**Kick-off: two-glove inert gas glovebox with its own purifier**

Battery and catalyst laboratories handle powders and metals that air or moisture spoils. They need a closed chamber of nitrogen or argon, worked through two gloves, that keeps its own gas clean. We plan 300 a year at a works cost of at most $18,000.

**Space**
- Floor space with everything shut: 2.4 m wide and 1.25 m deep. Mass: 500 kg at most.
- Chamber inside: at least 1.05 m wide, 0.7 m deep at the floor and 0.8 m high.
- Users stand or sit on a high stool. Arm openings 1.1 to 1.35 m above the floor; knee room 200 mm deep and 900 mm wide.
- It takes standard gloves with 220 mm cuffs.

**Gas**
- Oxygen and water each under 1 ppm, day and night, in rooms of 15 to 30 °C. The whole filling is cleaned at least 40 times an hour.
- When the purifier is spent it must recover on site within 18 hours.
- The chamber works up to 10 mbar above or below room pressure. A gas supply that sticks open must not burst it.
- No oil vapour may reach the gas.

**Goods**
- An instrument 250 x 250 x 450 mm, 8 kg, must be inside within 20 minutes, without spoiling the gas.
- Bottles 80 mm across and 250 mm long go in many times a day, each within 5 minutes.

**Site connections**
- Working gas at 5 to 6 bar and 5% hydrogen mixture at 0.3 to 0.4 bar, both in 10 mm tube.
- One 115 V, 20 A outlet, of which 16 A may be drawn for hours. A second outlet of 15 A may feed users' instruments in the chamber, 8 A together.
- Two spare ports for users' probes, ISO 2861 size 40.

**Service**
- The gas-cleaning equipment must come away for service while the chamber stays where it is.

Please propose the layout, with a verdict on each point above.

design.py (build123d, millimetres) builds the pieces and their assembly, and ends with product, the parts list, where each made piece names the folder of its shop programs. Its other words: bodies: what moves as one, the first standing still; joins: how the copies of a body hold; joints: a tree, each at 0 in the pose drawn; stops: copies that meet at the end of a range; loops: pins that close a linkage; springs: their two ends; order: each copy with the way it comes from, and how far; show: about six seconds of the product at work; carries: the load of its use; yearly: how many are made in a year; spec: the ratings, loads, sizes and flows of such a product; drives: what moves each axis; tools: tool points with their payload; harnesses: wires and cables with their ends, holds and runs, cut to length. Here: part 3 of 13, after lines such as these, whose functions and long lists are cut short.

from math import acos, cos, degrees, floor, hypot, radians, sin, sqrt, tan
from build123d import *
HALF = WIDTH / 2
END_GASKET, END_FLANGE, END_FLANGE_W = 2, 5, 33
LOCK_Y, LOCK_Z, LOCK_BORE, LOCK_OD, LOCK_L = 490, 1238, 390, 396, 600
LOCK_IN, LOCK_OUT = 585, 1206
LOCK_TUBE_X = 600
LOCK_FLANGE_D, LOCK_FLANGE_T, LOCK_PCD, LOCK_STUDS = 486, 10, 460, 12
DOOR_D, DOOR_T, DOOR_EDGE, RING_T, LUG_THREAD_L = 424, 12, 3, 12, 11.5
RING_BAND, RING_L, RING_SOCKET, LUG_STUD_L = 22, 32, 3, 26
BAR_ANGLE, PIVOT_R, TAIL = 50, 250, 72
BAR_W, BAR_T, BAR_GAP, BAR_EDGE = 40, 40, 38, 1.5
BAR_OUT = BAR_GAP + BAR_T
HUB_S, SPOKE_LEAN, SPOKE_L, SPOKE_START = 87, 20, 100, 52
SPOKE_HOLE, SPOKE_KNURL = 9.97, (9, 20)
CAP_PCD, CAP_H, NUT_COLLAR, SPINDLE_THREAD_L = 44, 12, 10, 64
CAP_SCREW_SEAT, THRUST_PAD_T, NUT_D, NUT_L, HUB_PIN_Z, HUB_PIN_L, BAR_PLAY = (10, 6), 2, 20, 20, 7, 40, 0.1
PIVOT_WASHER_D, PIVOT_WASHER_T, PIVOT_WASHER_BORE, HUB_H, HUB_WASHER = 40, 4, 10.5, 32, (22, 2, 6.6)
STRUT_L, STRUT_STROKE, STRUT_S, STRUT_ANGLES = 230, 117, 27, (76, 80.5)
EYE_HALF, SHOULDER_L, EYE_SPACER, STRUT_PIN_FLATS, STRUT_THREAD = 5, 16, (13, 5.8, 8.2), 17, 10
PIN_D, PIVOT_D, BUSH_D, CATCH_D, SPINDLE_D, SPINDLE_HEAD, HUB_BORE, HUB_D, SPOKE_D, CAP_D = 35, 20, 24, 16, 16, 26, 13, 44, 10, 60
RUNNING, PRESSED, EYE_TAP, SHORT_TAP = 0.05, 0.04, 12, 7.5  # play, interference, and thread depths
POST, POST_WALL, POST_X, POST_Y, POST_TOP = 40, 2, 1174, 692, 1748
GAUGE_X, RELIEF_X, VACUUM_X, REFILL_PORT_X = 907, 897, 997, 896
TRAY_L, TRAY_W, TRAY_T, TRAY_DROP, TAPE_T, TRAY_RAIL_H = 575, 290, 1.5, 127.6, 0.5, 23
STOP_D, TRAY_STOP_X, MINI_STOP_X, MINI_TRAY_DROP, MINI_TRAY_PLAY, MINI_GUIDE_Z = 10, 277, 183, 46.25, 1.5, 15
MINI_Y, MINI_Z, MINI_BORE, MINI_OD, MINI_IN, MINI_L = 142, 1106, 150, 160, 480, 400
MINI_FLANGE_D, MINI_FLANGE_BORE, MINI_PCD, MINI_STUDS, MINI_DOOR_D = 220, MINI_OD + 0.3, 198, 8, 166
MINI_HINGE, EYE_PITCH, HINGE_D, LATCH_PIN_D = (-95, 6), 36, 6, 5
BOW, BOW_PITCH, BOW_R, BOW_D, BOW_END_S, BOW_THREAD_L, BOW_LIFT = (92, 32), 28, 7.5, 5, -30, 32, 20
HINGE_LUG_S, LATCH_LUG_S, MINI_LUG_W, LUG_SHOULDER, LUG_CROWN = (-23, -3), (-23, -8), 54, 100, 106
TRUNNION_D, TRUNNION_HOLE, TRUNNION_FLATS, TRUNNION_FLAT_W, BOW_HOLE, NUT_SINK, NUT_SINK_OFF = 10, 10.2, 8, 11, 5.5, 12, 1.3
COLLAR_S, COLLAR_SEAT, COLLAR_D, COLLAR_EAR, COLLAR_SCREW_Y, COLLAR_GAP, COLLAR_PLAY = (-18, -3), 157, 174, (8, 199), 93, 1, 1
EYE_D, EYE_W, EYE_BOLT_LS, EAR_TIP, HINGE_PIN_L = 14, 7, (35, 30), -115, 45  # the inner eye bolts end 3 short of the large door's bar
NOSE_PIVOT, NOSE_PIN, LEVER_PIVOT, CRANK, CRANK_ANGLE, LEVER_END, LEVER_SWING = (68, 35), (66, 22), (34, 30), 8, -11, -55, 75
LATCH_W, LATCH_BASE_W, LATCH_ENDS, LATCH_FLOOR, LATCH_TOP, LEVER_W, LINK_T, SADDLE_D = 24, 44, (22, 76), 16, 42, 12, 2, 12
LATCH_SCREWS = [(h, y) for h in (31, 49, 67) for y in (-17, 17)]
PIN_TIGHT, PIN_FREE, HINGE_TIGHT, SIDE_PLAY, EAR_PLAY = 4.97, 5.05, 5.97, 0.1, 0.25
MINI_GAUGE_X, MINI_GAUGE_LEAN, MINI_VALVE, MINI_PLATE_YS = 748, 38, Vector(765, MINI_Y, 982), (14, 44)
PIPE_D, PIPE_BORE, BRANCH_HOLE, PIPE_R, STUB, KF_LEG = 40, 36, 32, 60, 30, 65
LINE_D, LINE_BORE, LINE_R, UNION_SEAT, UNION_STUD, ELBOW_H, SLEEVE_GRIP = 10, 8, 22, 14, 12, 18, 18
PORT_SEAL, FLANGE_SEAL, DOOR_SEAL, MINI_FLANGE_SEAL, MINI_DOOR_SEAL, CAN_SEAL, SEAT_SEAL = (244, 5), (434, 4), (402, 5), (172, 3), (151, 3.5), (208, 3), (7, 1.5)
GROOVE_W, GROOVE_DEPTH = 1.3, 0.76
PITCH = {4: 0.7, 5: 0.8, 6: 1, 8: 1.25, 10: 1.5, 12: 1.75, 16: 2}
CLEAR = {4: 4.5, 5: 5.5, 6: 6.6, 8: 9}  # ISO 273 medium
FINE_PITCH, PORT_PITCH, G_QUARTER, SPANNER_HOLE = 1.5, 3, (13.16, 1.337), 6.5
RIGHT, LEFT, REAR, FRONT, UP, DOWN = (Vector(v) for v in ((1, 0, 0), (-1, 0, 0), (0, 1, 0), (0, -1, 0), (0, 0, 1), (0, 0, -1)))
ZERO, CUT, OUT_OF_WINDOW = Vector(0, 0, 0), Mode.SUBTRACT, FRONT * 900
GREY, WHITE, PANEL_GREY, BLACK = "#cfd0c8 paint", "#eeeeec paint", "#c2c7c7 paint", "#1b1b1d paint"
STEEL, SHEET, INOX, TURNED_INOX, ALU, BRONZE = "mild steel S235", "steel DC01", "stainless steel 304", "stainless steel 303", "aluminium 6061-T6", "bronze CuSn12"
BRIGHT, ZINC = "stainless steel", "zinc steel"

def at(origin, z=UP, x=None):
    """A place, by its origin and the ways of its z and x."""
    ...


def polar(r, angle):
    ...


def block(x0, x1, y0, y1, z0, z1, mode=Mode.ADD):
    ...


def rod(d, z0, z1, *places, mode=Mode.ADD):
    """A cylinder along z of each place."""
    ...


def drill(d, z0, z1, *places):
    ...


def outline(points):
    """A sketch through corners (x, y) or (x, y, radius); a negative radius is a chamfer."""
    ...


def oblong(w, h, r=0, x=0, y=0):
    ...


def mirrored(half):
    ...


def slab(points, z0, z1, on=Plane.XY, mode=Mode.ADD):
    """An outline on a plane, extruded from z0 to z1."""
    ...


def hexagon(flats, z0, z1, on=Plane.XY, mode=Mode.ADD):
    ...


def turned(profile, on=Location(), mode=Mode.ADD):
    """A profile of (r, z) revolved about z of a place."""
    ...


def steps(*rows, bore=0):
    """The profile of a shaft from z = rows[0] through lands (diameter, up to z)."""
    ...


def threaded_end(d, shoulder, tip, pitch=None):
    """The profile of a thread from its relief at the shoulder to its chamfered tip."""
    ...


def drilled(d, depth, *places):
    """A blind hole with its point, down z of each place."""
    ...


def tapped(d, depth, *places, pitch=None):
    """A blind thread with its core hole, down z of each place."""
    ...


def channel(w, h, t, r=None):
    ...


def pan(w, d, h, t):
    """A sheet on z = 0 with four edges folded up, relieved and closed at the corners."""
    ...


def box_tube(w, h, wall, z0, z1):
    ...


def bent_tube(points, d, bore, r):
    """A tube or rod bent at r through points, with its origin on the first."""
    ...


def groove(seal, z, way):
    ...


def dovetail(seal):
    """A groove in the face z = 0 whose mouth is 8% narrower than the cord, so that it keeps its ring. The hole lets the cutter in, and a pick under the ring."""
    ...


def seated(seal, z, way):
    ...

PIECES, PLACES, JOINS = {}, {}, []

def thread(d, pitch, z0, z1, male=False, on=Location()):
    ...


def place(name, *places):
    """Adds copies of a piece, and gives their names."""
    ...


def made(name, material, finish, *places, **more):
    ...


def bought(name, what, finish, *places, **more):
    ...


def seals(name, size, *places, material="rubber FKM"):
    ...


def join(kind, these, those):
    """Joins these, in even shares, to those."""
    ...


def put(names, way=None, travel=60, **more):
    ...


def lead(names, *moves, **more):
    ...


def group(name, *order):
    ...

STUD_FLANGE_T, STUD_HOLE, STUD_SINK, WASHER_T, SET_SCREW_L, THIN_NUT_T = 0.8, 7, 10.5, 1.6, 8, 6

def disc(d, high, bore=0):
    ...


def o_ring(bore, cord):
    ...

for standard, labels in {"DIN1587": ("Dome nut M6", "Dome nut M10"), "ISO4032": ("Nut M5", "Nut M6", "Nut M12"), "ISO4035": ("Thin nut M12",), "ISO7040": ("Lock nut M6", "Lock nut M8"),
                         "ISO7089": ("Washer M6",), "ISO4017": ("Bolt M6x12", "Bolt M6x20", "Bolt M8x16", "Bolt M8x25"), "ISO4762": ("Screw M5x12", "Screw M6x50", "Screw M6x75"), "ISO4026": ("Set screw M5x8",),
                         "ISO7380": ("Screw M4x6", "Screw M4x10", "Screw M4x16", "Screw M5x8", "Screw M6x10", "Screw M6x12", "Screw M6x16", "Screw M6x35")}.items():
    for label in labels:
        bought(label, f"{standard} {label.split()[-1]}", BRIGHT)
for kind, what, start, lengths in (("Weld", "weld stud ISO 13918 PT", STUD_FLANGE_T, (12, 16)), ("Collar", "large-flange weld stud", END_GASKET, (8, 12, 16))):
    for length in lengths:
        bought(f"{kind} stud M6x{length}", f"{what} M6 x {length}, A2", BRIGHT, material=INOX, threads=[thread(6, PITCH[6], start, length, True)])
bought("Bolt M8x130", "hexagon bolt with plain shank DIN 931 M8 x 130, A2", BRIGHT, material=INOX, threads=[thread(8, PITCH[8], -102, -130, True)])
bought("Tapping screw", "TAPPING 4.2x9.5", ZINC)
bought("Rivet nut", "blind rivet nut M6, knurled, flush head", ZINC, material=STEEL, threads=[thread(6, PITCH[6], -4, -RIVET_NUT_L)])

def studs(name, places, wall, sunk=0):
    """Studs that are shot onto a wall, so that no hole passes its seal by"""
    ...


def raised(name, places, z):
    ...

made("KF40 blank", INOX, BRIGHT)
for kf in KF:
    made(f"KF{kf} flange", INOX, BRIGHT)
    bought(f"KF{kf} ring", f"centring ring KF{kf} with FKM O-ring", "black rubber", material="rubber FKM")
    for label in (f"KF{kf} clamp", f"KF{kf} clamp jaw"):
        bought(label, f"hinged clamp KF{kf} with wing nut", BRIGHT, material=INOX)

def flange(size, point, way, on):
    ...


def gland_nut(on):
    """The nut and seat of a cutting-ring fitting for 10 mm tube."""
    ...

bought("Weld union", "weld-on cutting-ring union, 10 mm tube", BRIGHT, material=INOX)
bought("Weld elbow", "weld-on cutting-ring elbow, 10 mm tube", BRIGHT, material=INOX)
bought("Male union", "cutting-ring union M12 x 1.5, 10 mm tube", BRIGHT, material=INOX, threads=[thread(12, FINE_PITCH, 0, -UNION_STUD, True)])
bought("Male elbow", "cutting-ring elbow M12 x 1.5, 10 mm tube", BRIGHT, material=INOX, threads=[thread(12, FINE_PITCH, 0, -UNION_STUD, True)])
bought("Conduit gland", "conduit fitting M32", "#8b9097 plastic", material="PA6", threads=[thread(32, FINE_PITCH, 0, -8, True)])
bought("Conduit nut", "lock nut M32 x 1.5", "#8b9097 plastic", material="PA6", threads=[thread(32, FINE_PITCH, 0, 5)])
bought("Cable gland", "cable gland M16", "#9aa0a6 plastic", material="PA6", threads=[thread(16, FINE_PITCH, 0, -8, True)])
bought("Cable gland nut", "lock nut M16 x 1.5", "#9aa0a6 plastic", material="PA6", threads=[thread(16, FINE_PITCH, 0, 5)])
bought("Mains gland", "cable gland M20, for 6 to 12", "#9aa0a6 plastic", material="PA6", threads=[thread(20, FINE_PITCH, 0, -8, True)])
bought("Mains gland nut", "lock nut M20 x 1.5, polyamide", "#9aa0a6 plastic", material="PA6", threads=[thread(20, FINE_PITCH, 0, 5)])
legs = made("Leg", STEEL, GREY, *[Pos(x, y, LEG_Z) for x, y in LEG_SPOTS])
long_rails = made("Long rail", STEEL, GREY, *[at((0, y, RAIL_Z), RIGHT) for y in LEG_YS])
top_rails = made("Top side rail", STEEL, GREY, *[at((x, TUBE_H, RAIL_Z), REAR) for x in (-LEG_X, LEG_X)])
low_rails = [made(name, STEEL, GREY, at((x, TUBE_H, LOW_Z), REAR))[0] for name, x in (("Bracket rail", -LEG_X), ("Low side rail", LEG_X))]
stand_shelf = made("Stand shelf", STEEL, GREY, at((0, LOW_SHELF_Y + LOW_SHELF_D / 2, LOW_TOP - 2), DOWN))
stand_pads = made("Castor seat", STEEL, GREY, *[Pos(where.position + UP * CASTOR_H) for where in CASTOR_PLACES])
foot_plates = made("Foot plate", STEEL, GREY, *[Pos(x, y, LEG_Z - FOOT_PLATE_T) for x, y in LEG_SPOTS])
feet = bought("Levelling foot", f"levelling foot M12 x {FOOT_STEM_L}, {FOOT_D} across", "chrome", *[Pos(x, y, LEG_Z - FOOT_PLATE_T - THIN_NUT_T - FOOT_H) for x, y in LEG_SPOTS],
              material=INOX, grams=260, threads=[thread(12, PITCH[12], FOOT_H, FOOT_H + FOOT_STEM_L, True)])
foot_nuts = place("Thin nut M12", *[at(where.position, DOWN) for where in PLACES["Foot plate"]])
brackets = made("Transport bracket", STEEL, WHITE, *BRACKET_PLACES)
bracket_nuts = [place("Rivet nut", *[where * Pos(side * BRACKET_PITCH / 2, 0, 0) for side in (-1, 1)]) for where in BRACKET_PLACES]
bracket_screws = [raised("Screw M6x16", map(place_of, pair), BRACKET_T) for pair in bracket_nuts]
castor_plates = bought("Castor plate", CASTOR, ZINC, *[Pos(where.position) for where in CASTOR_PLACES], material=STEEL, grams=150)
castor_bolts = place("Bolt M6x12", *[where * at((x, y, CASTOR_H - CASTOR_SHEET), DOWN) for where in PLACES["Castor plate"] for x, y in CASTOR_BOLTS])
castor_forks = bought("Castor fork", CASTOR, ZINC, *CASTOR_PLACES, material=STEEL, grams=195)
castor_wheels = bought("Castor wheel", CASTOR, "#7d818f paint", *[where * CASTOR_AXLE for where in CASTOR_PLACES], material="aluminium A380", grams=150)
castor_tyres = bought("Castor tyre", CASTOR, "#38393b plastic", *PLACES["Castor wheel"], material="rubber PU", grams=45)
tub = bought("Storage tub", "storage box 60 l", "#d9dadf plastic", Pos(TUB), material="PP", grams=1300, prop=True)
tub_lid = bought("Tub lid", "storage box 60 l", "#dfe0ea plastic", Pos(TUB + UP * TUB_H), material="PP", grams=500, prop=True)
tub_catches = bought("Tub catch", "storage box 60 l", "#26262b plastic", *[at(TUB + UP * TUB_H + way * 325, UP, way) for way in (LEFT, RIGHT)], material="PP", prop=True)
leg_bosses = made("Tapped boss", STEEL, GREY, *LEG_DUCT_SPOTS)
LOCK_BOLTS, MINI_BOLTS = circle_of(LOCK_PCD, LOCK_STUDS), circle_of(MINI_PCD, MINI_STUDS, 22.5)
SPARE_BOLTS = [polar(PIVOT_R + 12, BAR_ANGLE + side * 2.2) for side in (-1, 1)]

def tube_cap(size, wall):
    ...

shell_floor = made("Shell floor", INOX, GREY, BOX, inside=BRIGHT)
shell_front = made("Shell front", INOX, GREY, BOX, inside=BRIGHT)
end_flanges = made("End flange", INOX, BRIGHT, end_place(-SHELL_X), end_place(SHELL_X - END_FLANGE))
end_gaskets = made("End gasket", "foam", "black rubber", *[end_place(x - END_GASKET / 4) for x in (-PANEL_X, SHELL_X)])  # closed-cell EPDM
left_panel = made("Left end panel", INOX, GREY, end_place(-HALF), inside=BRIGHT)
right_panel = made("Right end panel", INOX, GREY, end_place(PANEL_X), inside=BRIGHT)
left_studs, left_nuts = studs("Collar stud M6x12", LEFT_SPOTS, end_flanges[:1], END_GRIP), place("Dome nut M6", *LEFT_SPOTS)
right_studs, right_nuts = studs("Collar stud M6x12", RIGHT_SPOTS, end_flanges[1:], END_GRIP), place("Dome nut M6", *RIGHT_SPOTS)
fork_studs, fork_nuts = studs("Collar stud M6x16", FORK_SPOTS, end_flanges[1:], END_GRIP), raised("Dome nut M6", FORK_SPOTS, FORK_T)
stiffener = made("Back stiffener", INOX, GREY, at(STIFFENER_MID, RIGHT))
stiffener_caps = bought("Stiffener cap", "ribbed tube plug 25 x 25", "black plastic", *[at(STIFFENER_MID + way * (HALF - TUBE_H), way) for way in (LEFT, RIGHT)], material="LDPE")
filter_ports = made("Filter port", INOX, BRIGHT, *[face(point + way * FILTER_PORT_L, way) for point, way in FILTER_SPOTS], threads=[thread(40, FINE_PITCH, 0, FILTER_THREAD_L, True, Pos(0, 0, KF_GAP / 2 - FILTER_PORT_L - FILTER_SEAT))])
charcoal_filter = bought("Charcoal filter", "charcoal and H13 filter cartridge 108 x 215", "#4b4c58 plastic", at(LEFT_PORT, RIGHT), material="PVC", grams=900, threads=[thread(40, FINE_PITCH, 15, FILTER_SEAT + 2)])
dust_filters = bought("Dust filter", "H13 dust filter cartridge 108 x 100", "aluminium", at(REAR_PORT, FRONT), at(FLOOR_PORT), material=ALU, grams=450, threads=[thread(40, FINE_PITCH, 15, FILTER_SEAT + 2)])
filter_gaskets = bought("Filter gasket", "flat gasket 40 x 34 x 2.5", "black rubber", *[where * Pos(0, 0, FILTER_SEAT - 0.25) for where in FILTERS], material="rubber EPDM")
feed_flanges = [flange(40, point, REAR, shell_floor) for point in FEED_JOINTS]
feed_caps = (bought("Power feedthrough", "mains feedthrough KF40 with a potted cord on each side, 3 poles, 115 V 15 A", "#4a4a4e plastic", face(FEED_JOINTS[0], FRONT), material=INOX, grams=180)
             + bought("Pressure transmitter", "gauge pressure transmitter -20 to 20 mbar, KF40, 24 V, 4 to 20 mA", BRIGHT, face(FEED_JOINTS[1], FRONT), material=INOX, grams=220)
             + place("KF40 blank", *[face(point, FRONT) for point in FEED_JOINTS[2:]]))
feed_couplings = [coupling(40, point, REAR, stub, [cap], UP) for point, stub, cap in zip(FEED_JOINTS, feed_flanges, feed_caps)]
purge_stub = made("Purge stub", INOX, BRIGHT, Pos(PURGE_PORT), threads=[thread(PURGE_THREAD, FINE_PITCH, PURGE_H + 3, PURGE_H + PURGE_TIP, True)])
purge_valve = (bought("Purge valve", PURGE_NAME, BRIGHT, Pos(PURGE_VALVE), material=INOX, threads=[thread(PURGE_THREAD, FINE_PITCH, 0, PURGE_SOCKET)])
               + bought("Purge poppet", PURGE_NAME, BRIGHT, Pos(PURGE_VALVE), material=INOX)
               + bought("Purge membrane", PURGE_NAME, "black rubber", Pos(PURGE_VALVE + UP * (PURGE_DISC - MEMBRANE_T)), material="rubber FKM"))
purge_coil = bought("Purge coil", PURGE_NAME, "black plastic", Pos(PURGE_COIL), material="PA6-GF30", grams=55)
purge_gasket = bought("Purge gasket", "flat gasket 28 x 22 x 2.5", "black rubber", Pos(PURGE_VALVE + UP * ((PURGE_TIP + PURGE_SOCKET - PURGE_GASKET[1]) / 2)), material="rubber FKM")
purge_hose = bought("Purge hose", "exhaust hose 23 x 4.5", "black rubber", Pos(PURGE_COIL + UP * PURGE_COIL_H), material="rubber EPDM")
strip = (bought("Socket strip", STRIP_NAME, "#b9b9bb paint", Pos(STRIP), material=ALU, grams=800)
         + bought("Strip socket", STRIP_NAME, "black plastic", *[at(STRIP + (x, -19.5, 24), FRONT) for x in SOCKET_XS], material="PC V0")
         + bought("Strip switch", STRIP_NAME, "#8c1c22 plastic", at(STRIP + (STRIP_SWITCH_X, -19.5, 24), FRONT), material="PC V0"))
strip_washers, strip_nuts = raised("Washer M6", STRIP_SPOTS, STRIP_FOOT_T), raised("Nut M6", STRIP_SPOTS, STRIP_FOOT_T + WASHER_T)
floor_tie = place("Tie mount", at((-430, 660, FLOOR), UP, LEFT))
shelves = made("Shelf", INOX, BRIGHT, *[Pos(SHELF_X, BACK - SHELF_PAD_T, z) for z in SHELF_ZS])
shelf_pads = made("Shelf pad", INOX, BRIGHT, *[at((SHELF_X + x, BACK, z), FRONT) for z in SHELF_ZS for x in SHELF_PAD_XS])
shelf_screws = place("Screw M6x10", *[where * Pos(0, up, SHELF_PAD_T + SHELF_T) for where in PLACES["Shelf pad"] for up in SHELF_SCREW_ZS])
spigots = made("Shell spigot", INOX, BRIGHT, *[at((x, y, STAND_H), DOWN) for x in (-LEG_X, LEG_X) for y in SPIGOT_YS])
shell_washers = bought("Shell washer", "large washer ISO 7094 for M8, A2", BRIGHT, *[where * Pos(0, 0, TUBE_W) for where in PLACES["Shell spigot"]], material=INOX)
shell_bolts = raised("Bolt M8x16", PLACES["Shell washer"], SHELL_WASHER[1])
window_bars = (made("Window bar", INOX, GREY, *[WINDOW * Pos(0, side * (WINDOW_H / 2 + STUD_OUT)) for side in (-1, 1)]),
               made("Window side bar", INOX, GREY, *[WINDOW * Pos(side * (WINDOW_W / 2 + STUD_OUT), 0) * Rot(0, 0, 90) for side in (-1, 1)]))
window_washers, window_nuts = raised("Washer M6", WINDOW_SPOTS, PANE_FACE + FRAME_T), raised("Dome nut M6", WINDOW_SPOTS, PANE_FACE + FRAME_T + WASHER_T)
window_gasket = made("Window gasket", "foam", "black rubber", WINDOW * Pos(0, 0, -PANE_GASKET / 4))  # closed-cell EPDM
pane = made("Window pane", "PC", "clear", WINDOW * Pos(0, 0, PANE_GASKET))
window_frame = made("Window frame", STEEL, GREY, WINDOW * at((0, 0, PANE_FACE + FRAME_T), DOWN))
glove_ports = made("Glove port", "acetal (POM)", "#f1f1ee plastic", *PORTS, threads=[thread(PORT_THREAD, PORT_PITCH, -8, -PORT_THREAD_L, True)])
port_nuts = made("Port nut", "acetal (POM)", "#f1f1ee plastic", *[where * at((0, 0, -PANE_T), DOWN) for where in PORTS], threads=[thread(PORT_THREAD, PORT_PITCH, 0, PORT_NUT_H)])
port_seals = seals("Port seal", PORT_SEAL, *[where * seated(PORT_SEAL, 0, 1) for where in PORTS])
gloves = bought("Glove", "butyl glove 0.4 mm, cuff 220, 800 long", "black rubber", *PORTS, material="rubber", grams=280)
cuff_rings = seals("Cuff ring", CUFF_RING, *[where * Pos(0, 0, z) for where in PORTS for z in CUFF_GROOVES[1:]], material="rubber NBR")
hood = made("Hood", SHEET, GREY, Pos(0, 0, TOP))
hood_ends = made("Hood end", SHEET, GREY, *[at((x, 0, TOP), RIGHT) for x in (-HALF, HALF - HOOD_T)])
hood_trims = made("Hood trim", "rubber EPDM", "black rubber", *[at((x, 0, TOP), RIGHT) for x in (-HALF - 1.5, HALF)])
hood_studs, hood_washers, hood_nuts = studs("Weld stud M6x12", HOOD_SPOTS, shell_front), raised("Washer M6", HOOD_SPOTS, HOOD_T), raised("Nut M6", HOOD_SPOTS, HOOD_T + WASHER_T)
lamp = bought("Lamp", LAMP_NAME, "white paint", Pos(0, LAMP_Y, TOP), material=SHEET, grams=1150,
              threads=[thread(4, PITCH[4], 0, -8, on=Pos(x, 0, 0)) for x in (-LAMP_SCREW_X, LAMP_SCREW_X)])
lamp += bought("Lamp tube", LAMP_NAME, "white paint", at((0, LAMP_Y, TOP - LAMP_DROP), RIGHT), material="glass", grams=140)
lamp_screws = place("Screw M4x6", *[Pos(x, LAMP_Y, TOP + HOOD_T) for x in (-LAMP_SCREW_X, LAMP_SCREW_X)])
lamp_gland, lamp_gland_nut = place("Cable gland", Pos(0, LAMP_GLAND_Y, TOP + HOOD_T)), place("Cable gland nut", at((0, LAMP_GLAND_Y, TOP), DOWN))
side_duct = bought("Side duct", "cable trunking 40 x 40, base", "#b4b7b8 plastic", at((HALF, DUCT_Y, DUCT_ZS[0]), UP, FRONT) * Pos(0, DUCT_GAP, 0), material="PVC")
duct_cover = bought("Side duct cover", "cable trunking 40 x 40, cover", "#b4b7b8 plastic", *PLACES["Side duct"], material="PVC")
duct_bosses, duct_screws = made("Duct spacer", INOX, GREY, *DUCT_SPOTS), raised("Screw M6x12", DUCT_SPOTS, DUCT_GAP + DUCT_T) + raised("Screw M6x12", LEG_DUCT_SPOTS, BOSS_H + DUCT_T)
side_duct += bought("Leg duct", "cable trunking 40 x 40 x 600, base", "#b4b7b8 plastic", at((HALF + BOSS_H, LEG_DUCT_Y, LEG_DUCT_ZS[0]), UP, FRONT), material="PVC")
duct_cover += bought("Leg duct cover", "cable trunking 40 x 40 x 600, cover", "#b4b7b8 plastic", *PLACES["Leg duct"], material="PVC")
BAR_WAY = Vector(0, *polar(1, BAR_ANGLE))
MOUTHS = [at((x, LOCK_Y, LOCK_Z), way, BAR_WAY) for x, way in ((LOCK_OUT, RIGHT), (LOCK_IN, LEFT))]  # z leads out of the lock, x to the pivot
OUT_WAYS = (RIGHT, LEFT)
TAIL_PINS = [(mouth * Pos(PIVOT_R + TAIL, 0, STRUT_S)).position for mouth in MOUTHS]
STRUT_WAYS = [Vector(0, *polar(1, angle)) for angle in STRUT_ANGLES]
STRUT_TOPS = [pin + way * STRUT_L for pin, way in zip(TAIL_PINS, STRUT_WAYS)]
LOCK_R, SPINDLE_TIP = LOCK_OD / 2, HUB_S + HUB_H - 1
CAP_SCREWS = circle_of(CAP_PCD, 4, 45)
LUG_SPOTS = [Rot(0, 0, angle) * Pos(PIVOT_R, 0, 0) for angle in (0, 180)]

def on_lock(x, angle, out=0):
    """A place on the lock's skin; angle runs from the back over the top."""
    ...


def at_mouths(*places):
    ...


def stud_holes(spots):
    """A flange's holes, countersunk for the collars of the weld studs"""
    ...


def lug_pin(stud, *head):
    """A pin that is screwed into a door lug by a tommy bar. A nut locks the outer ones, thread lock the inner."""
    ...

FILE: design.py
def pivot_pin(stud):
    seat, shoulder, r = BAR_GAP - BAR_PLAY, BAR_OUT + BAR_PLAY, (PIVOT_D - RUNNING) / 2
    return lug_pin(stud, (PIN_D / 2, seat, -0.5), (r, seat), (r, shoulder, -0.5), *threaded_end(10, shoulder, BAR_OUT + 15), (0, BAR_OUT + 15))


def make_pivot_washer():
    with BuildPart() as part:
        turned([(PIVOT_WASHER_BORE / 2, 0), (PIVOT_WASHER_D / 2, 0), (PIVOT_WASHER_D / 2, PIVOT_WASHER_T, -1), (PIVOT_WASHER_BORE / 2, PIVOT_WASHER_T)])
    return part.part


def catch_pin(stud):
    r, head = PIN_D / 2, BAR_OUT + BAR_PLAY
    return lug_pin(stud, (r, BAR_GAP - 2), (CATCH_D / 2, BAR_GAP - 2), (CATCH_D / 2, head), (r, head, -2), (r, BAR_OUT + 8, -1.5), (0, BAR_OUT + 8))


def make_pivot_pin():
    return pivot_pin(LUG_THREAD_L)


def make_outer_pivot_pin():
    return pivot_pin(LUG_STUD_L)


def make_catch_pin():
    return catch_pin(LUG_THREAD_L)


def make_outer_catch_pin():
    return catch_pin(LUG_STUD_L)


def door_bar(side):
    """side: the face that looks at the door, and takes the tail pin. 5 kN on the spindle bend it with 110 MPa beside the nut."""
    with BuildPart() as part:
        slab([(x, y, 2) for x, y in ((-PIVOT_R - 18, -BAR_W / 2), (PIVOT_R + TAIL + 12, -BAR_W / 2), (PIVOT_R + TAIL + 12, BAR_W / 2), (-PIVOT_R - 18, BAR_W / 2))], -BAR_T / 2, BAR_T / 2)
        drill(BUSH_D, -BAR_T, BAR_T, (PIVOT_R, 0))
        drill(SPINDLE_D + 1, -BAR_T, BAR_T)
        drill(NUT_D, side * BAR_T / 2, side * (BAR_T / 2 - NUT_L - 0.5))
        tapped(6, EYE_TAP, at((PIVOT_R + TAIL, 0, side * BAR_T / 2), UP * side))
        slab(oblong(CATCH_D + 1, 40, CATCH_D / 2, -PIVOT_R, CATCH_D / 2 - 20), -BAR_T, BAR_T, mode=CUT)  # hooks over the catch pin
        fillet([edge for end in (0, -1) for edge in part.faces().sort_by(Axis.Z)[end].outer_wire().edges()], BAR_EDGE)
    return part.part


def make_outer_door_bar():
    return door_bar(-1)


def make_inner_door_bar():
    return door_bar(1)


def make_pivot_bush():
    r = (BUSH_D + PRESSED) / 2
    with BuildPart() as part:
        turned([(PIVOT_D / 2, 0), (r, 0), (r, BAR_T, -0.5), (PIVOT_D / 2, BAR_T)])
    return part.part


def make_spindle_nut():
    """Its knurl takes the torque. Its collar takes the thrust, and stops the released door short of the gas spring, which the door's rim passes."""
    r = (NUT_D + PRESSED) / 2
    with BuildPart() as part:
        turned([(SPINDLE_D / 2, -NUT_COLLAR), (16, -NUT_COLLAR), (16, 0), (r, 0), (r, NUT_L, -0.5), (SPINDLE_D / 2, NUT_L)])
    return part.part


def make_door_spindle():
    foot, tip, r = DOOR_T + THRUST_PAD_T, SPINDLE_TIP, (HUB_BORE - RUNNING) / 2
    with BuildPart() as part:
        turned([(0, foot), (SPINDLE_HEAD / 2, foot), (SPINDLE_HEAD / 2, foot + 5), (SPINDLE_D / 2, foot + 5), (SPINDLE_D / 2, HUB_S, -1.2), (r, HUB_S), (r, tip, -0.5), (0, tip)])
        drill(PIN_TIGHT, -HUB_BORE, HUB_BORE, at((0, 0, HUB_S + HUB_PIN_Z), RIGHT))
        tapped(6, EYE_TAP, Pos(0, 0, tip))
    return part.part


SPOKES = [Rot(0, 0, 45 + 90 * k) * Pos(0, 0, 16) * Rot(0, 90 - SPOKE_LEAN, 0) for k in range(4)]


def make_handle_hub():
    r, cone = HUB_D / 2, 18
    with BuildPart() as part:
        turned([(HUB_BORE / 2, 0), (r, 0), (r, HUB_H - cone), (r - cone * tan(radians(SPOKE_LEAN)), HUB_H), (HUB_BORE / 2, HUB_H)])
        drill(PIN_TIGHT, -HUB_D, HUB_D, at((0, 0, HUB_PIN_Z), RIGHT))
        drill(SPOKE_HOLE, 3, r, *SPOKES)
    return part.part


def make_handle_spoke():
    with BuildPart() as part:
        turned([(0, SPOKE_KNURL[0]), (SPOKE_D / 2, SPOKE_KNURL[0], -0.5), (SPOKE_D / 2, SPOKE_L - 11), *threaded_end(6, SPOKE_L - 11, SPOKE_L), (0, SPOKE_L)])
    return part.part


def make_hub_pin():
    return disc(5, HUB_PIN_L)


def make_hub_washer():
    return disc(*HUB_WASHER)


def make_ball_knob():
    with BuildPart() as part:
        Sphere(12.5)
        drill(26, -13, -11)
        drill(6, -11, 2)
    return part.part


# The seal is stretched into a dovetail groove, which keeps it in the open door
DOOR_GROOVE = [(DOOR_SEAL[0] / 2 + 3 + x, z) for x, z in mirrored([(2.3, 0), (4.1, GROOVE_DEPTH * DOOR_SEAL[1])])]


def make_lock_door():
    with BuildPart() as part:
        turned([(0, 0), (DOOR_D / 2, 0), (DOOR_D / 2, DOOR_T, DOOR_EDGE), (0, DOOR_T)])
        turned(DOOR_GROOVE, mode=CUT)
        tapped(5, SHORT_TAP, *[Pos(x, y, DOOR_T) for x, y in CAP_SCREWS])
    return part.part


def make_door_seal():
    return o_ring(*DOOR_SEAL)


def make_door_cap():
    with BuildPart() as part:
        turned([(13.3, 0), (CAP_D / 2, 0), (CAP_D / 2, CAP_H, 2), (8.3, CAP_H), (8.3, 7.2), (13.3, 7.2)])
        drill(CLEAR[5], 0, CAP_H, *CAP_SCREWS)
        drill(*CAP_SCREW_SEAT, CAP_H, *CAP_SCREWS)
    return part.part


def make_thrust_pad():
    return disc(SPINDLE_HEAD, THRUST_PAD_T)


POST_STEP = LOCK_OUT - RING_L - POST_X - 3  # its cope steps over the ring and the ring's weld


def make_spring_post():
    with BuildPart() as part:
        box_tube(POST, POST, POST_WALL, 8, POST_TOP - LOCK_Z - 3)
        for d, start in ((LOCK_OD, -POST), (DOOR_D, POST_STEP)):
            drill(d, start, POST, at((0, LOCK_Y - POST_Y, 0), RIGHT))
    return part.part


def make_post_cap():
    return tube_cap(POST, POST_WALL)


def make_post_arm():
    top = STRUT_TOPS[0]
    with BuildPart() as part:
        slab([(POST_Y + POST / 2 - top.Y, -14), (40, -14, 3), (40, POST_TOP - 4 - top.Z, 3), (POST_Y + POST / 2 - top.Y, POST_TOP - 4 - top.Z)], -RING_T, 0)
        drill(STRUT_THREAD, -RING_T, 0)
    return part.part


def make_strut_pad():
    with BuildPart() as part:
        turned(steps(-RING_T, (22, 0), bore=STRUT_THREAD))
    return part.part


def strut_pin(reach):
    """Carries a gas spring's eye at reach from the face that it is screwed into."""
    end, r = reach + EYE_HALF - SHOULDER_L, EYE_SPACER[0] / 2
    with BuildPart() as part:
        turned([(0, -11), *threaded_end(STRUT_THREAD, 0, -11)[::-1], (r, 0), (r, end), (0, end)])
        hexagon(STRUT_PIN_FLATS, 0, 8)
        tapped(6, EYE_TAP, Pos(0, 0, end))
    return part.part


def pin_threads(reach):
    return [thread(STRUT_THREAD, PITCH[STRUT_THREAD], 0, -11, True), thread(6, PITCH[6], 0, -EYE_TAP, on=Pos(0, 0, reach + EYE_HALF - SHOULDER_L))]


def make_eye_screw():
    seat = EYE_HALF - SHOULDER_L
    with BuildPart() as part:
        turned(steps(seat - 10, (6, seat), (8 - RUNNING, EYE_HALF + 0.1), (13, EYE_HALF + 5.5)))
        hexagon(4, EYE_HALF + 2, EYE_HALF + 5.5, mode=CUT)
    return part.part


def make_eye_spacer():
    return disc(*EYE_SPACER)


POST_ARM_X = POST_X + 14


def make_post_pin():
    return strut_pin(LOCK_OUT + STRUT_S - POST_ARM_X)


def make_wall_pin():
    return strut_pin(STRUT_S)


def strut_eye(z):
    turned([(4, -5), (8.5, -5, 3), (8.5, 5, 3), (4, 5)], at((0, 0, z), RIGHT))


def make_gas_spring_cylinder():
    with BuildPart() as part:
        turned([(4.05, 25), (9, 25, 2), (9, STRUT_L - 20, 2), (0, STRUT_L - 20), (0, 200), (7.5, 200), (7.5, 45), (4.05, 45)])
    return part.part


def make_gas_spring_eye():
    with BuildPart() as part:
        turned([(0, STRUT_L - 20), (6, STRUT_L - 20), (6, STRUT_L - 15), (4, STRUT_L - 12), (4, STRUT_L - 6), (0, STRUT_L - 6)])
        strut_eye(STRUT_L)
    return part.part


def make_gas_spring_rod():
    with BuildPart() as part:
        turned(steps(6, (8, 45 + STRUT_STROKE), (14.9, 55 + STRUT_STROKE)))
        strut_eye(0)
    return part.part


def make_tray_rail():
    with BuildPart() as part:
        slab(channel(TRAY_RAIL_H, 14, TRAY_T), -TRAY_L / 2, TRAY_L / 2)
    return part.part


def make_tray_tape():
    with BuildPart() as part:
        slab(oblong(TRAY_L, 8), -TAPE_T, 0)
    return part.part


def make_lock_tray():
    with BuildPart() as part:
        pan(TRAY_L, TRAY_W, 18, TRAY_T)
        drill(CLEAR[6], 0, TRAY_T, (-TRAY_STOP_X, 0), (TRAY_STOP_X, 0))
    return part.part


def make_tray_stop():
    """Stands across the lock's floor and bridges the refill port"""
    with BuildPart() as part:
        with BuildSketch():
            Circle(LOCK_BORE / 2)
            add(outline([(-40, -LOCK_R), (40, -LOCK_R), (12, -TRAY_DROP - 2.5, 3), (-12, -TRAY_DROP - 2.5, 3)]), mode=Mode.INTERSECT)
            with Locations((0, -LOCK_BORE / 2)):
                Circle(12, mode=CUT)
        extrude(amount=STOP_D / 2, both=True)
    return part.part


def make_gauge_boss():
    return disc(20, 16, G_QUARTER[0])  # G1/4


def make_gauge_seal():
    return disc(18, 2, 13.3)


def gauge_case(d, high):
    """The can of a dial gauge that looks toward -y."""
    front = at((0, 0, high), FRONT)
    turned([(0, -16), (d / 2 - 2, -16, 3), (d / 2 - 2, 8), (d / 2, 8), (d / 2, 15, 2), (d / 2 - BEZEL, 15), (d / 2 - BEZEL, 9), (0, 9)], front)
    drill(d - 2 * BEZEL + GLASS_LAP, GLASS_Z, GLASS_Z + GLASS_T, front)


LOCK_GAUGE_H, LOCK_DIAL_D, MINI_GAUGE_H, MINI_DIAL_D, BEZEL = 56, 60, 72, 48, 4
GLASS_Z, GLASS_T, GLASS_LAP = 12.5, 1.5, 3


def make_lock_gauge():
    with BuildPart() as part:
        turned(steps(0, (G_QUARTER[0], 12), (18, 14)))
        block(-7, 7, -7, 7, 12, 28)
        gauge_case(LOCK_DIAL_D + 2 * BEZEL, LOCK_GAUGE_H)
    return part.part


def make_mini_gauge():
    with BuildPart() as part:
        rod(13, 0, 50)
        hexagon(17, 16, 36)
        gland_nut(at((0, 0, UNION_SEAT), DOWN))
        gauge_case(MINI_DIAL_D + 2 * BEZEL, MINI_GAUGE_H)
    return part.part


def dial(d):
    with BuildPart() as part:
        turned(steps(0, (d, 1), bore=2))
        with Locations((0, 0, 1)), PolarLocations(d / 2 - 5, 11, -45, 297):
            Box(6, 1, 0.8, mode=CUT)
    return part.part


def make_lock_gauge_dial():
    return dial(LOCK_DIAL_D)


def make_mini_gauge_dial():
    return dial(MINI_DIAL_D)


def make_lock_gauge_glass():
    return disc(LOCK_DIAL_D + GLASS_LAP, GLASS_T)


def make_mini_gauge_glass():
    return disc(MINI_DIAL_D + GLASS_LAP, GLASS_T)


def pointer(length):
    with BuildPart() as part:
        turned(steps(-1, (2, 0), (6, 2)))
        slab([(-8, -1.5), (length, -0.4), (length, 0.4), (-8, 1.5)], 1, 2)
    return part.part


def make_lock_gauge_hand():
    return pointer(24)


def make_mini_gauge_hand():
    return pointer(19)


lock_tube = made("Lock tube", INOX, GREY, at((LOCK_TUBE_X, LOCK_Y, LOCK_Z), RIGHT), inside=BRIGHT)
VACUUM_JOINT = Vector(VACUUM_X, LOCK_Y, LOCK_Z - LOCK_R - STUB + 2)
RELIEF_JOINT = Vector(RELIEF_X, LOCK_Y + LOCK_R + STUB - 2, LOCK_Z)
vacuum_port, relief_port = flange(40, VACUUM_JOINT, DOWN, lock_tube), flange(25, RELIEF_JOINT, REAR, lock_tube)
LOCK_SEAT = at((HALF, LOCK_Y, LOCK_Z), RIGHT)
lock_flange = made("Lock flange", INOX, GREY, LOCK_SEAT)
lock_seal = seals("Lock flange seal", FLANGE_SEAL, LOCK_SEAT * seated(FLANGE_SEAL, 0, 1))
LOCK_SPOTS = [LOCK_SEAT * Pos(x, y, 0) for x, y in LOCK_BOLTS]
lock_studs, lock_nuts = studs("Weld stud M6x16", LOCK_SPOTS, right_panel), raised("Dome nut M6", LOCK_SPOTS, LOCK_FLANGE_T)
SPARE_SPOTS = [LOCK_SEAT * Pos(x, y, 0) for x, y in SPARE_BOLTS]
spare_studs, spare_nuts = studs("Collar stud M6x8", SPARE_SPOTS, right_panel), raised("Dome nut M6", SPARE_SPOTS, END_GASKET)
SKIN_SPOTS = [on_lock(x, 125) for x in (700, 1110)]
skin_studs, skin_nuts = studs("Weld stud M6x12", SKIN_SPOTS, lock_tube), raised("Nut M6", SKIN_SPOTS, STUD_FLANGE_T)
lock_ring = made("Lock ring", INOX, GREY, MOUTHS[0])
door_lugs = made("Door lug", INOX, GREY, *[MOUTHS[0] * spot for spot in LUG_SPOTS], threads=[thread(12, PITCH[12], 0, -RING_T)])
backing_ring = made("Backing ring", INOX, BRIGHT, MOUTHS[1], threads=[thread(12, PITCH[12], 0, -RING_T, on=spot) for spot in LUG_SPOTS])
LUG_THREADS = [thread(12, PITCH[12], 0, -length, True) for length in (LUG_STUD_L, LUG_THREAD_L)]
pivot_pins = [made(name, TURNED_INOX, BRIGHT, mouth * Pos(PIVOT_R, 0, 0), threads=[foot, thread(10, PITCH[10], BAR_OUT + 3, BAR_OUT + 15, True)])[0]
              for name, mouth, foot in zip(("Outer pivot pin", "Pivot pin"), MOUTHS, LUG_THREADS)]
pivot_washers = made("Pivot washer", TURNED_INOX, BRIGHT, *at_mouths(Pos(PIVOT_R, 0, BAR_OUT + BAR_PLAY)))
pivot_nuts = place("Dome nut M10", *at_mouths(Pos(PIVOT_R, 0, BAR_OUT + BAR_PLAY + PIVOT_WASHER_T)))
catch_pins = [made(name, TURNED_INOX, BRIGHT, mouth * Pos(-PIVOT_R, 0, 0), threads=[foot])[0] for name, mouth, foot in zip(("Outer catch pin", "Catch pin"), MOUTHS, LUG_THREADS)]
pin_nuts = place("Nut M12", *[MOUTHS[0] * spot * at((0, 0, -RING_T), DOWN) for spot in LUG_SPOTS])
door_bars = [made(name, ALU, "aluminium", at(where.position, RIGHT, BAR_WAY), threads=[thread(6, PITCH[6], side * BAR_T / 2, side * (BAR_T / 2 - EYE_TAP), on=Pos(PIVOT_R + TAIL, 0, 0))])[0]
             for name, side, where in zip(("Outer door bar", "Inner door bar"), (-1, 1), at_mouths(Pos(0, 0, BAR_GAP + BAR_T / 2)))]
pivot_bushes = made("Pivot bush", BRONZE, "bronze", *at_mouths(Pos(PIVOT_R, 0, BAR_GAP)))
spindle_nuts = made("Spindle nut", BRONZE, "bronze", *at_mouths(Pos(0, 0, BAR_GAP)), threads=[thread(16, PITCH[16], -NUT_COLLAR, NUT_L)])
HUB = Rot(0, 0, SPOKE_START - 45) * Pos(0, 0, HUB_S)
spindles = made("Door spindle", TURNED_INOX, BRIGHT, *at_mouths(Rot(0, 0, SPOKE_START - 45)), threads=[thread(16, PITCH[16], HUB_S - SPINDLE_THREAD_L, HUB_S, True), thread(6, PITCH[6], SPINDLE_TIP, SPINDLE_TIP - EYE_TAP)])
hubs = made("Handle hub", TURNED_INOX, BRIGHT, *at_mouths(HUB))
hub_pins = bought("Hub pin", f"ISO2338 5x{HUB_PIN_L}", BRIGHT, *at_mouths(HUB * at((-HUB_PIN_L / 2, 0, HUB_PIN_Z), RIGHT)))
hub_washers = bought("Hub washer", "large washer ISO 7094 for M6, A2", BRIGHT, *at_mouths(HUB * Pos(0, 0, HUB_H)), material=INOX)

hub_screws = raised("Screw M6x12", PLACES["Hub washer"], HUB_WASHER[1])
spokes = made("Handle spoke", TURNED_INOX, BRIGHT, *at_mouths(*[HUB * spoke for spoke in SPOKES]), threads=[thread(6, PITCH[6], SPOKE_L - 11, SPOKE_L, True)])
knobs = bought("Ball knob", "ball knob DIN 319, 25 mm, M6", "black plastic", *at_mouths(*[HUB * spoke * Pos(0, 0, SPOKE_L) for spoke in SPOKES]), material="bakelite", threads=[thread(6, PITCH[6], -11, 2)])
lock_doors = made("Lock door", ALU, "#b9bcbe anodised aluminium", *MOUTHS)
door_seals = seals("Door seal", DOOR_SEAL, *at_mouths(seated(DOOR_SEAL, 0, 1)))
door_caps = made("Door cap", TURNED_INOX, BRIGHT, *at_mouths(Pos(0, 0, DOOR_T)))
thrust_pads = made("Thrust pad", BRONZE, "bronze", *at_mouths(Pos(0, 0, DOOR_T)))
cap_screws = place("Screw M5x12", *at_mouths(*[Pos(x, y, DOOR_T + CAP_SCREW_SEAT[1]) for x, y in CAP_SCREWS]))
post = made("Spring post", INOX, GREY, Pos(POST_X, POST_Y, LOCK_Z))
post_cap = bought("Post cap", "ribbed tube plug 40 x 40", "#cfd0c8 plastic", Pos(POST_X, POST_Y, POST_TOP - 3), material="LDPE")
ANCHORS = [at((x, top.Y, top.Z), way) for x, top, way in zip((POST_ARM_X, LOCK_IN), STRUT_TOPS, OUT_WAYS)]
PIN_SEAT = [thread(STRUT_THREAD, PITCH[STRUT_THREAD], 0, -RING_T)]
post_arm, strut_pad = made("Post arm", INOX, GREY, ANCHORS[0], threads=PIN_SEAT), made("Strut pad", INOX, BRIGHT, ANCHORS[1], threads=PIN_SEAT)
top_pins = (made("Post pin", TURNED_INOX, BRIGHT, ANCHORS[0], threads=pin_threads(LOCK_OUT + STRUT_S - POST_ARM_X))
            + made("Wall pin", TURNED_INOX, BRIGHT, ANCHORS[1], threads=pin_threads(STRUT_S)))
top_spacers = made("Eye spacer", TURNED_INOX, BRIGHT, *[at(top + way * (EYE_HALF - SHOULDER_L), way) for top, way in zip(STRUT_TOPS, OUT_WAYS)])
tail_spacers = place("Eye spacer", *at_mouths(at((PIVOT_R + TAIL, 0, BAR_GAP), DOWN)))
top_screws = bought("Eye screw", "shoulder screw ISO 7379 8 x 16, thread M6", BRIGHT, *map(at, STRUT_TOPS, OUT_WAYS), material=INOX,
                    threads=[thread(6, PITCH[6], 0, -10, True, Pos(0, 0, EYE_HALF - SHOULDER_L))])
tail_screws = place("Eye screw", *[at(pin, -way) for pin, way in zip(TAIL_PINS, OUT_WAYS)])
STRUTS, STRUT_NAME = [at(pin, way) for pin, way in zip(TAIL_PINS, STRUT_WAYS)], "gas spring 8/18, stroke 120, 250 N"
strut_cylinders = bought("Gas spring cylinder", STRUT_NAME, BLACK, *STRUTS, material=STEEL, grams=130)
strut_eyes = bought("Gas spring eye", STRUT_NAME, "chrome", *STRUTS, material=STEEL)
strut_rods = bought("Gas spring rod", STRUT_NAME, "chrome", *STRUTS, material=STEEL, grams=80)
TRAY = Vector(LOCK_TUBE_X + LOCK_L / 2, LOCK_Y, LOCK_Z - TRAY_DROP)
tray_rails = made("Tray rail", INOX, BRIGHT, *[at(TRAY + Vector(0, side * (TRAY_W / 2 + 2.3), TRAY_RAIL_H / 2 - TRAY_T - TAPE_T), RIGHT, UP * side) for side in (-1, 1)])
tray_tapes = bought("Tray tape", "self-adhesive PTFE slide tape 8 x 0.5", "white plastic", *[Pos(TRAY + REAR * (side * (TRAY_W / 2 - 7))) for side in (-1, 1)], material="PTFE slideway liner")
lock_tray = made("Lock tray", INOX, BRIGHT, Pos(TRAY))
tray_stop = made("Tray stop", INOX, BRIGHT, at(TRAY + UP * TRAY_DROP, RIGHT))
tray_screws = place("Screw M6x12", *[Pos(TRAY + (x, 0, TRAY_T)) for x in (TRAY_STOP_X, -TRAY_STOP_X)])
tray_nuts = place("Nut M6", *[at(TRAY + (x, 0, 0), DOWN, REAR) for x in (TRAY_STOP_X, -TRAY_STOP_X)])
gauge_boss = made("Gauge boss", INOX, GREY, on_lock(GAUGE_X, 90), threads=[thread(*G_QUARTER, 16, 0)])
gauge_seal = bought("Gauge seal", "sealing ring DIN 7603 for G1/4", "copper", on_lock(GAUGE_X, 90, 16), material="copper")
GAUGE, GAUGE_NAME = on_lock(GAUGE_X, 90, 6) * Rot(0, 0, 20), "vacuum gauge 63, -1 to 0 bar, G1/4"
lock_gauge = (bought("Lock gauge", GAUGE_NAME, BRIGHT, GAUGE, material=INOX, grams=150, threads=[thread(*G_QUARTER, 0, 12, True)])
              + bought("Lock gauge dial", GAUGE_NAME, "white paint", GAUGE * at((0, -9, LOCK_GAUGE_H), FRONT), material=ALU)
              + bought("Lock gauge hand", GAUGE_NAME, BLACK, GAUGE * at((0, -10, LOCK_GAUGE_H), FRONT) * Rot(0, 0, -45), material=ALU)
              + bought("Lock gauge glass", GAUGE_NAME, "clear", GAUGE * at((0, -GLASS_Z, LOCK_GAUGE_H), FRONT), material="PC"))
join("weld", lock_flange + lock_ring + post + tray_rails + tray_stop + gauge_boss, lock_tube)
join("glue", tray_tapes, tray_rails)
join("press", lock_gauge[1:2], lock_gauge[:1])  # parts of one bought unit
join("weld", door_lugs, lock_ring)
join("weld", backing_ring, right_panel)
join("weld", post_arm + strut_pad, post + right_panel)
join("press", post_cap, post)
join("press", pivot_bushes, door_bars)
join("press", spindle_nuts, door_bars)
join("press", spokes, hubs)
join("press", hub_pins * 2, hubs + spindles)
join("snap", door_seals, lock_doors)  # kept by the dovetail


def door_order(k):
    """Builds a large door with its bar aside, and swings it onto its pins."""
    out, name = OUT_WAYS[k], ("outer door", "inner door")[k]
    one, four = slice(k, k + 1), slice(4 * k, 4 * k + 4)
    spoke_ways = [Plane(MOUTHS[k] * HUB * spoke).z_dir for spoke in SPOKES]
    return [lead(pivot_pins[one] + catch_pins[one], out * (30, 20)[k], (0, -110, 160), out * 100, OUT_OF_WINDOW), lead(top_pins[one], out * 120, OUT_OF_WINDOW),
            group(f"{name} bar", put(door_bars[one]), put(pivot_bushes[one] + spindle_nuts[one], -out)),
            group(f"{name} handle", put(hubs[one]), *[put([copy], way, 20) for names in (spokes, knobs) for copy, way in zip(names[four], spoke_ways)]),
            group(name, put(lock_doors[one]), put(door_seals[one], -out), put(thrust_pads[one], out), put(spindles[one], out), put(door_caps[one], out, 120), put(cap_screws[four], out),
                  put([f"@{name} bar"], out, 100), put([f"@{name} handle"], out), put(hub_pins[one], Plane(MOUTHS[k] * HUB).x_dir), put(hub_washers[one], out), put(hub_screws[one], out)),
            lead([f"@{name}"], out * 90, (0, -150, 180), OUT_OF_WINDOW, turn={"at": (MOUTHS[k] * Pos(PIVOT_R, 0, 0)).position, "axis": LEFT, "angle": 30}),
            *[lead(names[one], out * 20, OUT_OF_WINDOW) for names in (pivot_washers, pivot_nuts)],
            lead(strut_cylinders[one] + strut_eyes[one] + strut_rods[one], (0, -60, 60), out * 100, OUT_OF_WINDOW),
            lead(top_spacers[one], UP * 40, out * 100, OUT_OF_WINDOW), lead(tail_spacers[one], (0, -90, 60), out * 120, OUT_OF_WINDOW),
            lead(top_screws[one], out * 80, OUT_OF_WINDOW), lead(tail_screws[one], -out * 27, (0, -90, 60), out * 120, OUT_OF_WINDOW)]


# ---------------------------------------------------------------- mini lock
MINI_R = MINI_OD / 2
MINI_MOUTHS = [at((MINI_IN + MINI_L, MINI_Y, MINI_Z), RIGHT, UP), at((MINI_IN, MINI_Y, MINI_Z), LEFT, FRONT)]  # z leads out of the lock, x to the latch
CRANK_PIN = tuple(Vector(LEVER_PIVOT) + polar(CRANK, CRANK_ANGLE))[:2]
LINK = Vector(NOSE_PIN) - CRANK_PIN
EAR_W, CHANNEL_W = EYE_PITCH - EYE_W - 2 * EAR_PLAY, LEVER_W + 2 * LINK_T + 6 * SIDE_PLAY
BOW_LINE = [(BOW[0], side * BOW_PITCH / 2, s) for side, s in ((-1, BOW_END_S), (-1, BOW[1]), (1, BOW[1]), (1, BOW_END_S))]
COLLAR_SCREWS = [at((COLLAR_GAP / 2 + COLLAR_EAR[0], side * COLLAR_SCREW_Y, sum(COLLAR_S) / 2), RIGHT) for side in (1, -1)]


def across(point):
    """The place of a pin that lies across a mini door."""
    return at((point[0], 0, point[1]), REAR)


def at_mini_mouths(*places):
    return [mouth * where for mouth in MINI_MOUTHS for where in places]


def mini_barrel(stock=0):
    """stock: what is faced off each seat after welding. The groove takes the pull of the inner door's collar"""
    with BuildPart() as part:
        turned(steps(-stock, (MINI_OD, -COLLAR_S[1]), (COLLAR_SEAT, COLLAR_PLAY - COLLAR_S[0]), (MINI_OD, MINI_L + stock), bore=MINI_BORE))
    return part.part


def make_mini_tube():
    with BuildPart() as part:
        add(mini_barrel())
        drill(LINE_BORE, 60, MINI_R + 1, at((0, 0, MINI_GAUGE_X - MINI_IN), LEFT), at((0, 0, MINI_VALVE.X - MINI_IN), FRONT))
    return part.part


def make_mini_flange():
    with BuildPart() as part:
        turned(steps(0, (MINI_FLANGE_D, LOCK_FLANGE_T), bore=MINI_FLANGE_BORE))
        groove(MINI_FLANGE_SEAL, 0, 1)
        stud_holes(MINI_BOLTS)
    return part.part


def make_mini_flange_seal():
    return o_ring(*MINI_FLANGE_SEAL)


def hinge_lug(faces):
    """A plate that stands on the tube, tapped for the two eye bolts."""
    h, rim, half = -MINI_HINGE[0], (MINI_LUG_W - EYE_PITCH) / 2, MINI_LUG_W / 2
    slab([(MINI_R / 2, -half), (h + rim, -half, rim), (h + rim, half, rim), (MINI_R / 2, half)], *faces)
    drill(MINI_OD, *faces)
    drill(HINGE_D, *faces, (h, -EYE_PITCH / 2), (h, EYE_PITCH / 2))
    slab(oblong(2 * DOOR_T, 20, 1, h + DOOR_T / 2), *faces, mode=CUT)  # the open door's ear bears on this notch


def bow_legs(faces, reach, off=0):
    """Places on the bow's legs, so far ahead of and behind the trunnion, that look away from it."""
    return [at(Vector(BOW[0] + way.Z * off, side * BOW_PITCH / 2, sum(faces) / 2) + way * reach, way) for way in (UP, DOWN) for side in (-1, 1)]


def nut_sinks(faces):
    """They lie off the legs, so that the bow rests level on its nuts and can only be lifted."""
    return bow_legs(faces, (faces[1] - faces[0]) / 2, NUT_SINK_OFF)


def arched_lug(faces):
    half = MINI_LUG_W / 2
    with BuildPart() as part:
        with BuildSketch(Plane.XY.offset(faces[0])):
            with BuildLine():
                Polyline((LUG_SHOULDER, half), (MINI_R / 2, half), (MINI_R / 2, -half), (LUG_SHOULDER, -half))
                ThreePointArc((LUG_SHOULDER, -half), (LUG_CROWN, 0), (LUG_SHOULDER, half))
            make_face()
            Circle(MINI_R, mode=CUT)
        extrude(amount=faces[1] - faces[0])
    return part.part


def pivot_lug(blank, faces):
    """Bored across for the bow's trunnion, and sunk from both faces for its nuts."""
    with BuildPart() as part:
        add(blank)
        drill(TRUNNION_HOLE, -MINI_LUG_W / 2, MINI_LUG_W / 2, across((BOW[0], sum(faces) / 2)))
        drilled(NUT_SINK, (faces[1] - faces[0]) / 2, *nut_sinks(faces))
    return part.part


def make_mini_hinge_lug():
    with BuildPart() as part:
        hinge_lug(HINGE_LUG_S)
    return part.part


def make_mini_latch_lug():
    return pivot_lug(arched_lug(LATCH_LUG_S), LATCH_LUG_S)

def collar_half():
    """Two halves carry the inner door's hinge and latch; unscrewed, they let the lock out through the wall"""
    rod(COLLAR_D, *COLLAR_S)
    block(-COLLAR_D, COLLAR_GAP / 2, -COLLAR_D, COLLAR_D, *COLLAR_S, CUT)
    slab(oblong(*COLLAR_EAR, 1, (COLLAR_GAP + COLLAR_EAR[0]) / 2), *COLLAR_S)
    drill(COLLAR_SEAT, *COLLAR_S)
    for d, screw in zip((CLEAR[6], 6), COLLAR_SCREWS):
        drill(d, -COLLAR_EAR[0], 0, screw)


def make_mini_hinge_collar():
    with BuildPart() as part:
        hinge_lug(COLLAR_S)
        collar_half()
    return part.part


def latch_collar_blank():
    with BuildPart() as part:
        add(arched_lug(COLLAR_S))
        collar_half()
    return part.part


def make_mini_latch_collar():
    return pivot_lug(latch_collar_blank(), COLLAR_S)


def eye_bolt(length):
    with BuildPart() as part:
        rod(HINGE_D, -length, 0)
        turned(oblong(EYE_D / 4, EYE_W, 1, 3 * EYE_D / 8), at(ZERO, REAR))
        rod(0.75 * EYE_D, -EYE_W / 2, EYE_W / 2, at(ZERO, REAR))
        drill(HINGE_D + RUNNING, -EYE_W, EYE_W, at(ZERO, REAR))
    return part.part


def make_eye_bolt():
    return eye_bolt(EYE_BOLT_LS[0])


def make_short_eye_bolt():
    return eye_bolt(EYE_BOLT_LS[1])


def make_mini_door():
    shoulder, tongue = MINI_HINGE[0] - DOOR_T / 2, 6
    with BuildPart() as part:
        with BuildSketch() as plan:
            Circle(MINI_DOOR_D / 2)
            ear = [(0, EAR_W / 2, 0), (shoulder, EAR_W / 2, 3.5), (shoulder, tongue, 4.5), (EAR_TIP, tongue, 3.5)]
            add(outline(ear + [(h, -y, r) for h, y, r in ear[::-1]]))
            fillet(plan.vertices().filter_by(lambda corner: abs(corner.Y) > 1 and corner.X > -MINI_DOOR_D / 2), 4.5)
        extrude(amount=DOOR_T)
        fillet(part.edges().group_by(Axis.Z)[-1], DOOR_EDGE)
        dovetail(MINI_DOOR_SEAL)
        tapped(4, SHORT_TAP, *[Pos(x, y, DOOR_T) for x, y in LATCH_SCREWS])
        drill(HINGE_TIGHT, -EAR_W, EAR_W, across(MINI_HINGE))
    return part.part


def make_mini_door_seal():
    return o_ring(*MINI_DOOR_SEAL)


def make_latch_bow():
    return bent_tube(BOW_LINE, BOW_D, 0, BOW_R)
